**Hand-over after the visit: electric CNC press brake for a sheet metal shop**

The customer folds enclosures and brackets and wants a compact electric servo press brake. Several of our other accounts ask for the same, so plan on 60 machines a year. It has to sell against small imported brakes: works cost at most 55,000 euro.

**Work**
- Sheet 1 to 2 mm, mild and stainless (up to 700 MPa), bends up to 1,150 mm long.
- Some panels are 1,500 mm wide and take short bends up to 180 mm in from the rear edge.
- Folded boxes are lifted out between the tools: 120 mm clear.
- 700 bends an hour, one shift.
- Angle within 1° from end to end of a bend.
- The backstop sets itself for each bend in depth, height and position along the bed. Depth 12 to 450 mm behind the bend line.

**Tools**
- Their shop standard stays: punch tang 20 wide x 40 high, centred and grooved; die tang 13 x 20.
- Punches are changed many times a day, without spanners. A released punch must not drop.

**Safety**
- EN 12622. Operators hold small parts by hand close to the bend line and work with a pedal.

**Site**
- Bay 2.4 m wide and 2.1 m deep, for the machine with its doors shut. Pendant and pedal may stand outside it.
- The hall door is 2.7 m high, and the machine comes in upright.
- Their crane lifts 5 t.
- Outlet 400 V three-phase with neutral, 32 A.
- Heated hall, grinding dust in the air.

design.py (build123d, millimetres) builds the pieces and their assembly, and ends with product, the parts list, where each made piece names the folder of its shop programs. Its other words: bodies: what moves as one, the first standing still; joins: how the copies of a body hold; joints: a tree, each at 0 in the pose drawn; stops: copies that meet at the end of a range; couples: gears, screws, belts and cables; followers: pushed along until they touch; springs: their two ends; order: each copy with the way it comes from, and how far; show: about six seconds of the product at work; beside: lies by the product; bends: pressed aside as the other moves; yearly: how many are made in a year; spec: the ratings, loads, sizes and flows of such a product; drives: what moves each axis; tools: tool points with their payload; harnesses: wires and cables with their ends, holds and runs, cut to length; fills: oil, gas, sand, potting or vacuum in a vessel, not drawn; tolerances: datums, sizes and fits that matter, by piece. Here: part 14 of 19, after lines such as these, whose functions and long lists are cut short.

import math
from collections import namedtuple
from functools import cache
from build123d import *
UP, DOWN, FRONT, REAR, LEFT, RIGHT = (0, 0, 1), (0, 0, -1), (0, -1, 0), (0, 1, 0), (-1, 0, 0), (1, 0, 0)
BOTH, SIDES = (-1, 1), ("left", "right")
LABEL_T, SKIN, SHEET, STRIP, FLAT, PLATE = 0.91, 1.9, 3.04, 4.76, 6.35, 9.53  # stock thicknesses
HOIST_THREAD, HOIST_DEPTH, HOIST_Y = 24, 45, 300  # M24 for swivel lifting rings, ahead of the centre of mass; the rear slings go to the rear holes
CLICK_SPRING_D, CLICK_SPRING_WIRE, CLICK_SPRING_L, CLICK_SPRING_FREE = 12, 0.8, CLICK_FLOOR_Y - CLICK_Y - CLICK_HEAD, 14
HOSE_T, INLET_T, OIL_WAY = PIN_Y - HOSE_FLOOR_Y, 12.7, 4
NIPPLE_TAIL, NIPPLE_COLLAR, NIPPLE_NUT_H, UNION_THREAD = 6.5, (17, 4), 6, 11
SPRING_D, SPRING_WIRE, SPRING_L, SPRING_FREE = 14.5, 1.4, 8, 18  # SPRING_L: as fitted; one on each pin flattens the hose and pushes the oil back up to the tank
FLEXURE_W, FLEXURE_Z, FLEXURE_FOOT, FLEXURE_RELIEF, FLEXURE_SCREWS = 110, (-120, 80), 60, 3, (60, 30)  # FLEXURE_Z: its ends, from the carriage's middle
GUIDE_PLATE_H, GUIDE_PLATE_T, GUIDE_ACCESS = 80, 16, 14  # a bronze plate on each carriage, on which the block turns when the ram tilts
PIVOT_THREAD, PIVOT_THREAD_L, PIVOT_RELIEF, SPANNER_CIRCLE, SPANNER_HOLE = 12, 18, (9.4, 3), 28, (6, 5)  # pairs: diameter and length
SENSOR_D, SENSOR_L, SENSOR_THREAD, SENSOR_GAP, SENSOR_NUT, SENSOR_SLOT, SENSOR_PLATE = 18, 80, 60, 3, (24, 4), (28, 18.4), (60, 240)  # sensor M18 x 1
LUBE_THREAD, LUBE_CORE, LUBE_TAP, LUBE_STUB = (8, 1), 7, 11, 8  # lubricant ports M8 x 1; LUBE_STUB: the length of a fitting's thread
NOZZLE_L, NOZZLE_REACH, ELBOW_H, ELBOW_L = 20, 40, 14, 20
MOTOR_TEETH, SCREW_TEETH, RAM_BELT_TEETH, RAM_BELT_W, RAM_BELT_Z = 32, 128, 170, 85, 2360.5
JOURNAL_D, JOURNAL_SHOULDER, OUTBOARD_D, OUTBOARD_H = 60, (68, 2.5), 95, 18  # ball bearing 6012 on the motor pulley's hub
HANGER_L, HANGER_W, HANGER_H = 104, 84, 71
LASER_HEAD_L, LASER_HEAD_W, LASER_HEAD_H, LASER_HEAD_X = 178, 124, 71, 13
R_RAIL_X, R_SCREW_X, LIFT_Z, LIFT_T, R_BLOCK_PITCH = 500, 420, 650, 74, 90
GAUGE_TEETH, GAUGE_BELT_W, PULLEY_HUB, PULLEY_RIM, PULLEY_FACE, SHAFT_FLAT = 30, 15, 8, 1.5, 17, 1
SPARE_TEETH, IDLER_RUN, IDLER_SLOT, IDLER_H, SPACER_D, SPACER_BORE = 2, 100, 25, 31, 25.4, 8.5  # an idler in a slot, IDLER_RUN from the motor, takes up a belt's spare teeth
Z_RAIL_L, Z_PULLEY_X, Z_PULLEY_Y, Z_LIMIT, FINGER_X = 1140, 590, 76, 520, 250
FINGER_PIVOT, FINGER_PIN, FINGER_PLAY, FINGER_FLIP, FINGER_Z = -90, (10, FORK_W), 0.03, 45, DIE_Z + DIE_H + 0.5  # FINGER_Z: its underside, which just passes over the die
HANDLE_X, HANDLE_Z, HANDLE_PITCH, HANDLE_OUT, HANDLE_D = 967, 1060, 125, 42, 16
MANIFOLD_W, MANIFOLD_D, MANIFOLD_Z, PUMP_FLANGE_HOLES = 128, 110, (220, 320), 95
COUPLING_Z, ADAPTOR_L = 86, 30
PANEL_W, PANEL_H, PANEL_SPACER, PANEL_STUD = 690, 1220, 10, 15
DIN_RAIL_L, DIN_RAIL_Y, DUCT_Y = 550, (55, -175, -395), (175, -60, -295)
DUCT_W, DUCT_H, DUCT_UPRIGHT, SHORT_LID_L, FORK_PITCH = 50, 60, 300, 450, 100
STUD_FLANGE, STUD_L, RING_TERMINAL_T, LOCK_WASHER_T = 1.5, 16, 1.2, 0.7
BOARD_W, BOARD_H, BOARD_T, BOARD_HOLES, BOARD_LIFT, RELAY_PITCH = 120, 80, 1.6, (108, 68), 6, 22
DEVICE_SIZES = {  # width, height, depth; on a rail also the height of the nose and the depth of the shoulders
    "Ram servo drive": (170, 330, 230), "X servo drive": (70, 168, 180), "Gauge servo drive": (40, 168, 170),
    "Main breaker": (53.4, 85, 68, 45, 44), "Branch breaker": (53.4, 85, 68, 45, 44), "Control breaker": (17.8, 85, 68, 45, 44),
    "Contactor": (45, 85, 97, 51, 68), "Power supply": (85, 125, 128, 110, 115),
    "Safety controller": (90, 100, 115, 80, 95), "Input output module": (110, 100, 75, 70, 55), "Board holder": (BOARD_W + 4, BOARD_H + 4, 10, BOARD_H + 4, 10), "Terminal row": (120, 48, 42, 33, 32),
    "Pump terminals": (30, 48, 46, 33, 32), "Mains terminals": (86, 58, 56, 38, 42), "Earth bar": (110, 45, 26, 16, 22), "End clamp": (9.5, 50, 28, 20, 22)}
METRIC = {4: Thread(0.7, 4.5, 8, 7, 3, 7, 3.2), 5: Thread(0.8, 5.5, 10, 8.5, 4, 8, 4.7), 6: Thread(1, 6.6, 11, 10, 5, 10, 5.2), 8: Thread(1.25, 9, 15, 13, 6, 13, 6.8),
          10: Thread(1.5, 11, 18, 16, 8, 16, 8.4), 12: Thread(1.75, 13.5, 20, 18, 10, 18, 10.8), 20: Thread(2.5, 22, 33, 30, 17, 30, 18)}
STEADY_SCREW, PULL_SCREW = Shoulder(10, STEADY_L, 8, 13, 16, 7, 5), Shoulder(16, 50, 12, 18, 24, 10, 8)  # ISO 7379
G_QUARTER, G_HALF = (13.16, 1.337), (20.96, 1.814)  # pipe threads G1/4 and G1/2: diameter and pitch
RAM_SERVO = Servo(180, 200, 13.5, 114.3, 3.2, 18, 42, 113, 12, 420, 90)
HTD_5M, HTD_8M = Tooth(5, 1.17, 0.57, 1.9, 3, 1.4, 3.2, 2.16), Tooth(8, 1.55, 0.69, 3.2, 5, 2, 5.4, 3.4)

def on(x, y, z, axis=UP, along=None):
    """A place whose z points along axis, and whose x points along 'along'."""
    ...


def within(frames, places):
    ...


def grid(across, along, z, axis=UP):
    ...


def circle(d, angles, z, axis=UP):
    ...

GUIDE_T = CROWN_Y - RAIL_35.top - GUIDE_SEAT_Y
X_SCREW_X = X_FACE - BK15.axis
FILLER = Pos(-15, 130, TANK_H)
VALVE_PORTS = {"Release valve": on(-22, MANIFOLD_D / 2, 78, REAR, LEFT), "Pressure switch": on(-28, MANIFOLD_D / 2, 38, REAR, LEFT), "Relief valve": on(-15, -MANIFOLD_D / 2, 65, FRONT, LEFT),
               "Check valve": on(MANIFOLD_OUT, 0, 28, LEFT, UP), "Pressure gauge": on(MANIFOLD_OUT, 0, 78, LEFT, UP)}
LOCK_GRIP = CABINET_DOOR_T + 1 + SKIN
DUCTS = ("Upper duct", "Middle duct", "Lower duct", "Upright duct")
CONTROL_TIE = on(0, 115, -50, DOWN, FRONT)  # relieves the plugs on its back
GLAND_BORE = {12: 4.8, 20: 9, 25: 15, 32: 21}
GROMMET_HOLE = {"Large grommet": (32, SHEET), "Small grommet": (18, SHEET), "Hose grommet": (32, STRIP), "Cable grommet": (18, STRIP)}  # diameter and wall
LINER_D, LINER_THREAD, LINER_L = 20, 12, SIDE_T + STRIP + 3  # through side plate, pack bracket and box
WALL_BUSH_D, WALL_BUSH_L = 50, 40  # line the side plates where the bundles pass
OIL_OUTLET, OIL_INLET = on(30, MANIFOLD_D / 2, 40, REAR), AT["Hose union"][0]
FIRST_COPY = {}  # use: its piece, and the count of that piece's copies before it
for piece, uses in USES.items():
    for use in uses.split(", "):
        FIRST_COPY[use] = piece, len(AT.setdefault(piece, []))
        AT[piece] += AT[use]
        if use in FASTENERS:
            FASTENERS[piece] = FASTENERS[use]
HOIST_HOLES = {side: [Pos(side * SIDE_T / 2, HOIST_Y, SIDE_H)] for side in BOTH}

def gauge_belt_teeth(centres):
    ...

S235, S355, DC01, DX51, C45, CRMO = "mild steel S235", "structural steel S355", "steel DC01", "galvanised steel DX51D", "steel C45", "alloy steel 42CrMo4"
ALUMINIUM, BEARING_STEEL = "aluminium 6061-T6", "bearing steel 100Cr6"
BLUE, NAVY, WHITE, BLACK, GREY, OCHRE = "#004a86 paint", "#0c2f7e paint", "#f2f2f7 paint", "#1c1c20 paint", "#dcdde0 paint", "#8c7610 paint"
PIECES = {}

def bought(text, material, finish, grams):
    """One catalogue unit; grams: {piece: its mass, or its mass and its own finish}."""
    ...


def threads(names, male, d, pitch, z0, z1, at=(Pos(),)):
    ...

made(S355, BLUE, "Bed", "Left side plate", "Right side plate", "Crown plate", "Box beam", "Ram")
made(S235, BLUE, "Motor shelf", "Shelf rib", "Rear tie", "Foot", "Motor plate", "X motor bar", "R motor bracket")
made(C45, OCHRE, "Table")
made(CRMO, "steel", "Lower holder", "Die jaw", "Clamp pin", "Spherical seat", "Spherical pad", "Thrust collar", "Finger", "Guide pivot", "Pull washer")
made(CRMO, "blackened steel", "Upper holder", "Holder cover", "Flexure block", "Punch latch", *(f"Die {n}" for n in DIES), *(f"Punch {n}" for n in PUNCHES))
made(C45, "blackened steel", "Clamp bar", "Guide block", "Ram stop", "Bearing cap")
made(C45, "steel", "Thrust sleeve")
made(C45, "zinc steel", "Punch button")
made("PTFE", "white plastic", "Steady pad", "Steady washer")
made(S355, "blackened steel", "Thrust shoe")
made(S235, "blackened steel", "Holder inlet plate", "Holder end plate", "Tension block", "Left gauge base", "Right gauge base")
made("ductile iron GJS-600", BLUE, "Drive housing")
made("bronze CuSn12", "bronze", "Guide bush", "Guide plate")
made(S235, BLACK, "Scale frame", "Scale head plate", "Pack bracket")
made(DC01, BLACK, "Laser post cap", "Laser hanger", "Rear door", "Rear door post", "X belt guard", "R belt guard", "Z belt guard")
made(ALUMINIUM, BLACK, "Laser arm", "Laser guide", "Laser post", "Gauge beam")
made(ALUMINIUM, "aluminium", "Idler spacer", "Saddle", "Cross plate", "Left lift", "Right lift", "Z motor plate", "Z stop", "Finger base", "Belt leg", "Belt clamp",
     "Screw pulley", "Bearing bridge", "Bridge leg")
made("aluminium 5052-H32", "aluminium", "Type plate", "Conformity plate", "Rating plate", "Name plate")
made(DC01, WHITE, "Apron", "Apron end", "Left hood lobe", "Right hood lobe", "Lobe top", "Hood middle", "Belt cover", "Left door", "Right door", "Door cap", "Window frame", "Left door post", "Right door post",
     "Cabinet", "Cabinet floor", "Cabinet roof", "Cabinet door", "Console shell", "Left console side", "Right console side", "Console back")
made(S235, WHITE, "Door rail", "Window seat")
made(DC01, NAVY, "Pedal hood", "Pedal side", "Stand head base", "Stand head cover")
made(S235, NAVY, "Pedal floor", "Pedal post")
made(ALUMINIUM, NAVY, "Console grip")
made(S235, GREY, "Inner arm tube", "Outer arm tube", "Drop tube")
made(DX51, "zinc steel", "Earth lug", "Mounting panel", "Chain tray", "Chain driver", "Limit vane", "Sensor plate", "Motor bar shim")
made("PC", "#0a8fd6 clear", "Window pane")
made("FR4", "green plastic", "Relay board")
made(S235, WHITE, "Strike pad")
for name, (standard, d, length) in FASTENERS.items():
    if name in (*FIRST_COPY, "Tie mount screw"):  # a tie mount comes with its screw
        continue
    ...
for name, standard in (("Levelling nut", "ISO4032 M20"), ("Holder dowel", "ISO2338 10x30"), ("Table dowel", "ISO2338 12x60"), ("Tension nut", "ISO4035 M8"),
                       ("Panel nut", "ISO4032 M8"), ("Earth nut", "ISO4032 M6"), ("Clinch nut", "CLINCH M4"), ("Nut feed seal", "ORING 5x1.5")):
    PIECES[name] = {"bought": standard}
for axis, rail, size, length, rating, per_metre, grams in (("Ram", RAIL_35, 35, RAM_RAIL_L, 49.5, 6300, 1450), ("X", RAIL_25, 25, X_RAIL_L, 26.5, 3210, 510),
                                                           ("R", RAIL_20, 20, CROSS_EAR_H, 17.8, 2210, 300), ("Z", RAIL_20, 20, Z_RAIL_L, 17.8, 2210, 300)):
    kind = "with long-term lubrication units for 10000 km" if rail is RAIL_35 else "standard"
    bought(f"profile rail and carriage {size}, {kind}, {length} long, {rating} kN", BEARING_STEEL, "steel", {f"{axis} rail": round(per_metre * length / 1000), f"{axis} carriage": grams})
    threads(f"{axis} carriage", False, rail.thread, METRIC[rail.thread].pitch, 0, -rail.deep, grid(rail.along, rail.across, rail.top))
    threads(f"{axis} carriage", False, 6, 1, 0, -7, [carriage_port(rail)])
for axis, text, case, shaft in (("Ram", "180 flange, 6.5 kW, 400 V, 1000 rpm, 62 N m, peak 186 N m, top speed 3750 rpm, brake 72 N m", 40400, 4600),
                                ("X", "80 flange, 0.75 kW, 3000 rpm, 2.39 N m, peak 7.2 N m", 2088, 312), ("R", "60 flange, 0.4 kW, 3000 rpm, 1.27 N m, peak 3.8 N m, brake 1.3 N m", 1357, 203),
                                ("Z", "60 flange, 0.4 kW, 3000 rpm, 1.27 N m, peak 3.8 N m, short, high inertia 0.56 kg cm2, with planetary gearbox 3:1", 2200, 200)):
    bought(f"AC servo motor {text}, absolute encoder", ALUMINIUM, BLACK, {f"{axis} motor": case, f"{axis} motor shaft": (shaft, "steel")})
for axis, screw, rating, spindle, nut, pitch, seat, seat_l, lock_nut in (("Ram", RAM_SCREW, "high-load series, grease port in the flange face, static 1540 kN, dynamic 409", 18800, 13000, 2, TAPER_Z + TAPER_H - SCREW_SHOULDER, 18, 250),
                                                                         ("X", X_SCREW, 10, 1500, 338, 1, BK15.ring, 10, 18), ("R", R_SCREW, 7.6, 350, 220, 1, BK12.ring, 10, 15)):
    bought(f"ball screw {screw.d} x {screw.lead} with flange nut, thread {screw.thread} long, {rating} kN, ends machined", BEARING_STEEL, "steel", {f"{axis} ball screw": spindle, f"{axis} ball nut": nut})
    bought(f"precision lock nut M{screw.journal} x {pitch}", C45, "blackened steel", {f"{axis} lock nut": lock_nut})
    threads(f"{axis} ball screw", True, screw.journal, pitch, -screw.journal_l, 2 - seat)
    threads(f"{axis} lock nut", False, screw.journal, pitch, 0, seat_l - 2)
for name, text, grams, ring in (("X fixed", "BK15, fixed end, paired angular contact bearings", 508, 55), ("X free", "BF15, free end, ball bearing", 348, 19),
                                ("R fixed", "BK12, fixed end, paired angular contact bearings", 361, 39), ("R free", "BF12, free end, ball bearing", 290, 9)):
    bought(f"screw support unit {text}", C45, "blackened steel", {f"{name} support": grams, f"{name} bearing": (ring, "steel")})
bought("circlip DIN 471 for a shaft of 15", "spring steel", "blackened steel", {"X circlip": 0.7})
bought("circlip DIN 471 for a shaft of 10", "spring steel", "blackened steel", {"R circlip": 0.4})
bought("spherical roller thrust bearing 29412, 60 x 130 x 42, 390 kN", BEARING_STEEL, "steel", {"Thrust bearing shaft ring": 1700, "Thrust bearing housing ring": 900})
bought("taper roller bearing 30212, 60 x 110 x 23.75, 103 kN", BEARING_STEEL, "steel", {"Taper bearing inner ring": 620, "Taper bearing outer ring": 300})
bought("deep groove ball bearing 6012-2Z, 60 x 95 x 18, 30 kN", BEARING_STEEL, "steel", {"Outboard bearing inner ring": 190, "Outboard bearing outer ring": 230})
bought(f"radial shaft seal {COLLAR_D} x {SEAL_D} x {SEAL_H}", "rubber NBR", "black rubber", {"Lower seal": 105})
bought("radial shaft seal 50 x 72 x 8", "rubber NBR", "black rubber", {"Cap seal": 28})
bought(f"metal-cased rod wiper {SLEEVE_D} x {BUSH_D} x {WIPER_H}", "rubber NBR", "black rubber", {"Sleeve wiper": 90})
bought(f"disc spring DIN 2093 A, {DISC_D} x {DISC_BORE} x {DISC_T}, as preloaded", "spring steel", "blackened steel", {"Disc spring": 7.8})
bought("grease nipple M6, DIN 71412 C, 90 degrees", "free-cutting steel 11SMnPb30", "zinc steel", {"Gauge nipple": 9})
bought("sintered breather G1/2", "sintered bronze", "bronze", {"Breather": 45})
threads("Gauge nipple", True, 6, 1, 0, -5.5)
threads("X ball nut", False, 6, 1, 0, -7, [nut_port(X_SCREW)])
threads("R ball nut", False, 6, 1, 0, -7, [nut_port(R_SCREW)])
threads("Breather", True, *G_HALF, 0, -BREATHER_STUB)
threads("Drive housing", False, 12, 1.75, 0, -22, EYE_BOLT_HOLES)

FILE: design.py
for s, side in zip(BOTH, SIDES):
    threads(f"{side.title()} side plate", False, HOIST_THREAD, 3, 0, -HOIST_DEPTH, HOIST_HOLES[s])
bought("keyless locking assembly 50 x 80, 1770 N m", C45, "steel", {"Locking ring": 490})
bought("parallel key DIN 6885 A 32 x 18 x 280", C45, "steel", {"Shear key": 1235})
bought(f"timing pulley HTD 8M, {MOTOR_TEETH} teeth, for belt 85, flanged, bore 42 with keyway, hub ground to {JOURNAL_D} k5", C45, "blackened steel", {"Motor pulley": 2600})
for name, bore, belts, grams in (("X pulley", 12, 1, 90), ("R pulley", 10, 1, 92), ("X motor pulley", 19, 2, 145), ("R motor pulley", 14, 2, 160), ("Z pulley", 16, 1, 82)):
    bought(f"timing pulley HTD 5M, {GAUGE_TEETH} teeth, for {belts} x belt 15, flanged, bore {bore}", ALUMINIUM, "aluminium", {name: grams})
    threads(name, False, 5, 0.8, bore / 2, 16.5, [on(0, 0, PULLEY_HUB / 2, way) for way in (LEFT, RIGHT)])
bought(f"idler pulley HTD 5M, {GAUGE_TEETH} teeth, on ball bearings, axle tapped M8", ALUMINIUM, "aluminium", {"Gauge idler": 65, "Gauge idler axle": (70, "steel")})
threads("Gauge idler axle", False, 8, 1.25, 0, IDLER_H)
bought("inductive sensor M18, long barrel, flush, 5 mm, PNP normally closed, 24 V, plug M12", "brass C360", "nickel", {"Limit sensor": 60})
bought("sensor nut M18 x 1", "brass C360", "nickel", {"Sensor nut": 8})
threads("Limit sensor", True, SENSOR_D, 1, 0, -SENSOR_THREAD)
threads("Sensor nut", False, SENSOR_D, 1, 0, SENSOR_NUT[1])
bought("flanged earthing weld stud M6, copper-plated", S235, "copper", {"Earth stud": 5})
bought("serrated lock washer M6, DIN 6798 A, as pressed flat", "spring steel", "zinc steel", {"Earth lock washer": 0.35})
threads("Earth stud", True, 6, 1, STUD_FLANGE, STUD_L)
for name, tooth, teeth, width, grams in (("Ram belt", HTD_8M, RAM_BELT_TEETH, RAM_BELT_W, 650), ("X belt", HTD_5M, gauge_belt_teeth(X_SCREW_X) + SPARE_TEETH, GAUGE_BELT_W, 78),
                                         ("R belt", HTD_5M, gauge_belt_teeth(R_SCREW_X) + SPARE_TEETH, GAUGE_BELT_W, 56), ("Z belt", HTD_5M, gauge_belt_teeth(2 * Z_PULLEY_X), GAUGE_BELT_W, 143)):
    cord = "high-power grade, carbon cord" if tooth is HTD_8M else "glass cord"
    bought(f"timing belt HTD {tooth.pitch}M, {teeth * tooth.pitch} long, {width} wide, {cord}", "rubber CR", "black rubber", {name: grams})
    PIECES[name]["flexible"] = True
bought("rubber buffer 30 x 20 with stud M8", "rubber NR", "black rubber", {"Ram buffer": 32, "Z buffer": 32})
bought("buffer ring 34 x 20, cellular polyurethane", "TPU", "#d9a520 plastic", {"X buffer ring": 6})
bought("buffer ring 28 x 15, cellular polyurethane", "TPU", "#d9a520 plastic", {"R buffer ring": 3})
bought("flat expansion hose 22 x 10, 1300 long, 60 bar, one end shut, with a vulcanised steel nipple G1/4", "rubber NBR", "black rubber", {"Clamp hose": 160, "Hose nipple": (35, "zinc steel")})
PIECES["Hose nipple"]["material"] = C45
bought("bulkhead lock nut G1/4", C45, "zinc steel", {"Nipple nut": 8})
bought("hose end with swivel nut G1/4 and sealing cone", C45, "zinc steel", {"Hose union": 55})
threads("Hose nipple", True, *G_QUARTER, NIPPLE_COLLAR[1], INLET_T + NIPPLE_NUT_H + 1 + UNION_THREAD)
threads("Nipple nut", False, *G_QUARTER, 0, NIPPLE_NUT_H)
threads("Hose union", False, *G_QUARTER, 0, UNION_THREAD)
bought(f"compression spring {SPRING_WIRE} x {SPRING_D} x {SPRING_FREE}, 7 N/mm, ends ground", "spring steel", "steel", {"Clamp spring": 2.2})
bought(f"compression spring {CLICK_SPRING_WIRE} x {CLICK_SPRING_D} x {CLICK_SPRING_FREE}, 1.2 N/mm, ends ground", "spring steel", "steel", {"Button spring": 0.6})
for name, size, grams in (("Steady screw", STEADY_SCREW, 33), ("Pull screw", PULL_SCREW, 125)):
    bought(f"shoulder screw ISO 7379 {size.d} x {size.length}, M{size.thread}, with thread lock", CRMO, "blackened steel", {name: grams})
    threads(name, True, size.thread, METRIC[size.thread].pitch, 0, -size.thread_l)
threads("Guide pivot", True, PIVOT_THREAD, METRIC[PIVOT_THREAD].pitch, -PIVOT_RELIEF[1], -PIVOT_THREAD_L)
for name, top in (("Guide block", GUIDE_T), ("Flexure block", GUIDE_T - FLEXURE_RELIEF)):
    threads(name, False, PIVOT_THREAD, METRIC[PIVOT_THREAD].pitch, GUIDE_PLATE_T, top)
bought(f"hardened dowel pin ISO 8734, {FINGER_PIN[0]} m6 x {FINGER_PIN[1]}", BEARING_STEEL, "steel", {"Finger pin": 31})
bought("sealed linear scale, 220 measuring length, 1 um, 5 V", ALUMINIUM, "aluminium", {"Scale": 260, "Scale head": (70, BLACK)})
bought("laser guard head for press brakes (sender left, receiver right), 24 V 5 W", ALUMINIUM, BLACK, {"Laser head": 900, "Laser window": (20, "#5a1010 plastic"), "Laser casing": (300, "aluminium")})
bought("star knob 40 with screw M8 x 42", "PA6-GF30", "black plastic", {"Laser knob": 35})
bought("push button station, one green button, 24 V, IP65", "ABS", "#e8e8e4 plastic", {"Button box": 130, "Release button": (20, "#14a05a plastic")})
bought("weld-on teardrop hinge 16 x 100, lift-off", S235, WHITE, {"Hinge pin half": 93, "Hinge socket half": 57})
bought("bow handle 125, M6", "PA6-GF30", "black plastic", {"Door handle": 55, "Rear door handle": 55, "Laser handle": 55})
bought("bow handle 125, M6, steel", S235, "chrome", {"Stand handle": 105})
bought("magnetic door catch, 60 N", "PA6", "black plastic", {"Door catch": 70})
bought("strike block for a magnetic door catch", S235, "zinc steel", {"Catch strike": 120})
bought("coded safety door switch, 24 V, two channels", "PBT-GF30", "#c0281e plastic", {"Door switch": 80})
bought("coded actuator for a safety door switch", "PBT-GF30", "#c0281e plastic", {"Switch actuator": 25})
bought("flanged plastic tank 4 l for a mini power pack", "HDPE", "#eeeee8 plastic", {"Oil tank": 520})
bought("central manifold for a mini power pack, 250 bar", ALUMINIUM, "aluminium", {"Valve block": 3400})
bought("gear pump 0.8 cm3 with strainer and coupling, 200 bar", ALUMINIUM, "aluminium", {"Gear pump": 650, "Gear pump shaft": (155, "steel")})
threads("Gear pump shaft", False, 5, 0.8, 5.5, 12, [on(0, 0, COUPLING_Z, FRONT)])
threads("Valve block", False, 6, 1, 0, 10, grid(PUMP_FLANGE_HOLES, PUMP_FLANGE_HOLES, 0))
threads("Valve block", False, 6, 1, 0, 12, circle(52, (50, 230), 0))
bought("filler cap with breather, M30 x 2", "PA6", "black plastic", {"Filler cap": 30})
threads("Filler cap", True, 30, 2, 0, -10)
threads("Oil tank", False, 30, 2, 0, -10, [FILLER])
bought("three-phase motor, frame 63, square flange, 0.18 kW, 400 V, 1350 rpm", ALUMINIUM, "aluminium", {"Pump motor": 4200, "Pump motor shaft": (240, "steel")})
threads("Valve block", False, 6, 1, 0, -13, grid(PUMP_FLANGE_HOLES, PUMP_FLANGE_HOLES, MANIFOLD_Z[1] - MANIFOLD_Z[0]))
for name, text, finish, grams in (("Release valve", "solenoid seat valve 2/2, normally closed, 24 V 18 W", BLACK, 330), ("Pressure switch", "pressure switch, 45 to 50 bar, 24 V", "zinc steel", 120),
                                  ("Relief valve", "relief valve, 60 bar", "zinc steel", 110), ("Check valve", "check valve", "zinc steel", 50), ("Pressure gauge", "pressure gauge 100 bar on an elbow", GREY, 140)):
    bought(f"{text}, screw-in M16 x 1.5", C45, finish, {name: grams})
    threads(name, True, 16, 1.5, 0, -12)
threads("Valve block", False, 16, 1.5, 0, -15, VALVE_PORTS.values())
bought("enclosed motor protection switch 0.63 A 400 V", "PC", "#e0e0dd plastic", {"Pack box": 420, "Pack box lid": 160, "Pack switch": (150, "black plastic"), "Pack switch knob": (20, "#c0281e plastic")})
bought("lubrication pump 2 l for fluid grease, four outlets, 15 bar, 24 V 30 W", "PA6", "#d8d4c4 plastic", {"Lubricator": 2800})
bought("servo drive 7.5 kW 400 V, 26 A, peak 65 A, safe torque off, quick stop input, separate logic supply, second encoder input RS-422 with its own supply for a linear scale", "PC", "dark grey plastic", {"Ram servo drive": 9000})
bought("servo drive 0.75 kW 230 V, safe torque off", "PC", "dark grey plastic", {"X servo drive": 1500})
bought("servo drive 0.4 kW 230 V, safe torque off", "PC", "dark grey plastic", {"Gauge servo drive": 950})
bought("braking resistor 30 ohm 1200 W, two tubes in a slotted cage, with its lead", DX51, "zinc steel", {"Braking resistor": 3800})
for name, text, finish, grams in (("Main breaker", "circuit breaker, 3 poles, 400 V 25 A", "light grey", 350), ("Branch breaker", "circuit breaker, 3 poles, 400 V 6 A", "light grey", 350),
                                  ("Control breaker", "circuit breaker, 1 pole, 6 A", "light grey", 115),
                                  ("Contactor", "contactor, 3 poles, a make contact and a mirror contact, 32 A, coil 24 V", "dark grey", 560), ("Power supply", "power supply 400 V to 24 V 20 A", "light grey", 1500),
                                  ("Safety controller", "safety controller for press brakes, with bus port, 24 V", "#e8c21a", 350), ("Input output module", "bus module, 16 inputs and 16 outputs, 24 V", "dark grey", 400),
                                  ("Board holder", "circuit board holder with four M4 inserts", "#2f7d4a", 90), ("Terminal row", "row of 20 terminal blocks 4 mm2", "light grey", 200),
                                  ("Pump terminals", "row of 4 terminal blocks 4 mm2 between partitions, with a cover", "light grey", 50),
                                  ("Mains terminals", "row of 8 terminal blocks 10 mm2, 57 A, between partitions, with a touch-proof warning cover", "#e8c21a", 210),
                                  ("Earth bar", "earth bar, 24 ways to 10 mm2, on its carrier", "#5aa02c", 210), ("End clamp", "end clamp with two clamping screws", "grey", 15)):
    bought(f"{text}, clips on a 35 mm rail", "PA6 V0", f"{finish} plastic", {name: grams})
bought(f"top-hat rail 35 x 7.5, {DIN_RAIL_L} long", DX51, "zinc steel", {"Device rail": 190})
bought(f"slotted wiring duct 50 x 60, {DIN_RAIL_L} long", "PVC", "light grey plastic", dict.fromkeys(DUCTS, 130))
for name, length in (("Duct lid", DIN_RAIL_L), ("Short duct lid", SHORT_LID_L)):
    bought(f"lid for a wiring duct {DUCT_W} wide, {length} long", "PVC", "light grey plastic", {name: length / 10})
bought(f"hexagon spacer stud M8, {PANEL_SPACER} long, male at both ends, with thread lock", C45, "zinc steel", {"Cabinet stud": 30})
threads("Cabinet stud", True, 8, 1.25, 0, -PANEL_STUD)
threads("Cabinet stud", True, 8, 1.25, PANEL_SPACER, PANEL_SPACER + PANEL_STUD)
bought("hexagon weld nut M10, DIN 929", S235, WHITE, {"Hood lifting nut": 10})
threads("Hood lifting nut", False, 10, 1.5, 0, METRIC[10].nut_h)
bought("self-adhesive hollow door seal 12 x 20, as a vulcanised frame", "rubber EPDM", "black rubber", {"Cabinet seal": 420})
bought("self-adhesive cellular glazing tape 15 wide, as squeezed", "rubber EPDM", "black rubber", {"Glazing tape": 30})
bought("filter fan 204 x 204, 24 V 12 W, 105 m3/h, IP54", "ABS", "light grey plastic", {"Filter fan": 1000})
bought("outlet filter 204 x 204, IP54", "ABS", "light grey plastic", {"Outlet filter": 330})
bought("main switch 3 poles 40 A 400 V, panel mounting", "PA6 V0", "dark grey plastic", {"Main switch": 220})
bought("padlockable handle for a main switch", "PA6", "#c0281e plastic", {"Main switch knob": 55})
bought("quarter-turn lock M22 with square 8", "zinc", "chrome", {"Cabinet lock": 45, "Cabinet lock plug": 25})
bought("cam 38 for a quarter-turn lock", S235, "zinc steel", {"Cabinet lock cam": 27})
bought("panel nut M22 x 1.5", "brass C360", "nickel", {"Cabinet lock nut": 11, "USB port nut": 11})
bought("support arm wall swivel with friction brake, for tube 76.2 x 50.8", "aluminium A356", GREY, {"Wall swivel base": 3600, "Wall swivel head": 2400})
bought("support arm intermediate swivel with friction brake, for tube 76.2 x 50.8", "aluminium A356", GREY, {"Elbow swivel top": 2400, "Elbow swivel bottom": 2100})
bought("support arm angle, for tube 76.2 x 50.8", "aluminium A356", GREY, {"Arm corner": 1900})
bought("support arm console swivel with friction brake, for tube 76.2 x 50.8", "aluminium A356", GREY, {"Console swivel socket": 1300, "Console swivel flange": 650})
bought("press brake control with 15 inch touch screen, 24 V 40 W", ALUMINIUM, "#26262c paint", {"Control": 4200, "Control screen": (400, "#d6d8ee plastic")})
bought("push button head 22 mm, white", "PA6", "#d8dcf0 plastic", {"Start button": 20})
bought("push button head 22 mm, black", "PA6", "black plastic", {"Stand button": 20})
bought("key switch head 22 mm, two positions", "zinc", "chrome", {"Key switch": 60})
bought("hand wheel head 22 mm, 100 clicks", ALUMINIUM, "aluminium", {"Hand wheel": 140})
bought("USB service port 22 mm with cap", "PA6", "black plastic", {"USB port": 20})
for station, d in (("Console", 40), ("Stand", 30)):
    bought(f"emergency stop head 22 mm, mushroom {d}, turn to release", "PA6", "#e8c21a plastic", {f"{station} stop collar": 25, f"{station} stop button": (15, "#c0281e plastic")})
bought("contact block with mounting nut 22 mm, 24 V, two contacts", "PA6", "black plastic", {"Stand contact block": 35, "Console contact block": 35})
bought("double foot switch with spring return and three-position safety contact, 24 V", "aluminium A380", BLACK, {"Foot switch": 1400, "Pedal": (260, "#12805a paint")})
bought("cable tie mount 22 x 15 with captive steel screw M4 x 8", "PA6", "black plastic", {"Tie mount": 3.6})
threads("Tie mount", True, 4, 0.7, 0, -6)
bought("energy chain 25 x 57 inside, R 75, for 500 of travel", "PA6-GF30", "black plastic", {"Drag chain": 850})
bought("steel end bracket for an energy chain 25 x 57, tapped M4", S235, "zinc steel", {"Chain end bracket": 130})
threads("Chain end bracket", False, 4, 0.7, 0, -3.3, grid(24, 0, 0))
bought("metering nozzle for fluid grease, M8 x 1 taper, for tube 4", "brass C360", "brass", {"Nut nozzle": 16})
bought(f"metering nozzle for fluid grease, M8 x 1 taper, for tube 4, on an extension {NOZZLE_REACH} long", "brass C360", "brass", {"Bearing nozzle": 56})
bought("elbow fitting M8 x 1 taper, for tube 4", "brass C360", "brass", {"Grease elbow": 30})
bought("taper plug DIN 906, M8 x 1, with sealant", C45, "zinc steel", {"Drain plug": 2.5})
threads("Nut nozzle, Bearing nozzle, Grease elbow, Drain plug", True, *LUBE_THREAD, 0, -LUBE_STUB)
bought("hose end with straight adaptor G1/4", C45, "zinc steel", {"Hose adaptor": 85})
for name, (hole, wall) in GROMMET_HOLE.items():
    bought(f"rubber grommet for a hole of {hole} in sheet {wall:.0f}", "rubber EPDM", "black rubber", {name: hole / 8})
for name, thread, grams in (("Cable liner", LINER_D, 7), ("Wall bush", WALL_BUSH_D, 16)):
    bought(f"long nylon conduit bush M{thread} x 1.5", "PA6", "black plastic", {name: grams})
    threads(name, True, thread, 1.5, 0, -LINER_THREAD)
for thread, bore in GLAND_BORE.items():
    bought(f"nylon cable gland M{thread} x 1.5, closed on {bore}", "PA6", "black plastic", {f"Cable gland M{thread}": round(thread ** 2 / 42)})
    bought(f"nylon lock nut M{thread} x 1.5", "PA6", "black plastic", {f"Gland nut M{thread}": thread / 12.5})
    threads(f"Cable gland M{thread}", True, thread, 1.5, 0, -9)
    threads(f"Gland nut M{thread}", False, thread, 1.5, 0, -5)

threads("Hose adaptor", True, *G_QUARTER, 0, -9)
threads("Valve block", False, *G_QUARTER, 0, -12, [OIL_OUTLET])
threads("Ram buffer, Z buffer", True, 8, 1.25, 0, -20)
threads("Motor pulley", False, 8, 1.25, RAM_SERVO.shaft / 2, 36, [on(0, 0, 0, RIGHT)])
threads("Laser knob", True, 8, 1.25, 42, 0)
threads("Laser head", False, 5, 0.8, 0, -8.5, within([Pos(-LASER_HEAD_X, 0, 0)], grid(80, HANGER_W + 24, 0)))
threads("Door handle, Laser handle, Rear door handle, Stand handle", False, 6, 1, 0, 13, grid(HANDLE_PITCH, 0, 0))
threads("Main switch", False, 4, 0.7, -SKIN, -11.4, grid(48, 48, 0))
threads("Board holder", False, 4, 0.7, 0, -7.8, grid(*BOARD_HOLES, DEVICE_SIZES["Board holder"][2] + 5.5 + BOARD_LIFT))
threads("Cabinet lock", True, 22, 1.5, 0, 1 - LOCK_GRIP)
threads("Cabinet lock plug", False, 6, 1, -LOCK_GRIP - 3.5, 8 - LOCK_GRIP)
threads("Console swivel flange", False, 6, 1, 0, 12, circle(80, (45, 135, 225, 315), 0))
threads("Control", False, 4, 0.7, 0, 7.5, grid(368, 220, 0))
threads("Control", False, 4, 0.7, 0, -7, [CONTROL_TIE])
threads("Start button, Stand button, Key switch, Hand wheel, USB port, Console stop collar, Stand stop collar", True, 22, 1.5, 0, -13)
threads("Stand contact block, Console contact block", False, 22, 1.5, 0, -13)
threads("Cabinet lock nut, USB port nut", False, 22, 1.5, 0, -5)


# ================================================================ bodies, joins and joints
def copy_of(name, number):
    piece, before = FIRST_COPY.get(name, (name, 0))
    return f"{piece}-{before + number}"
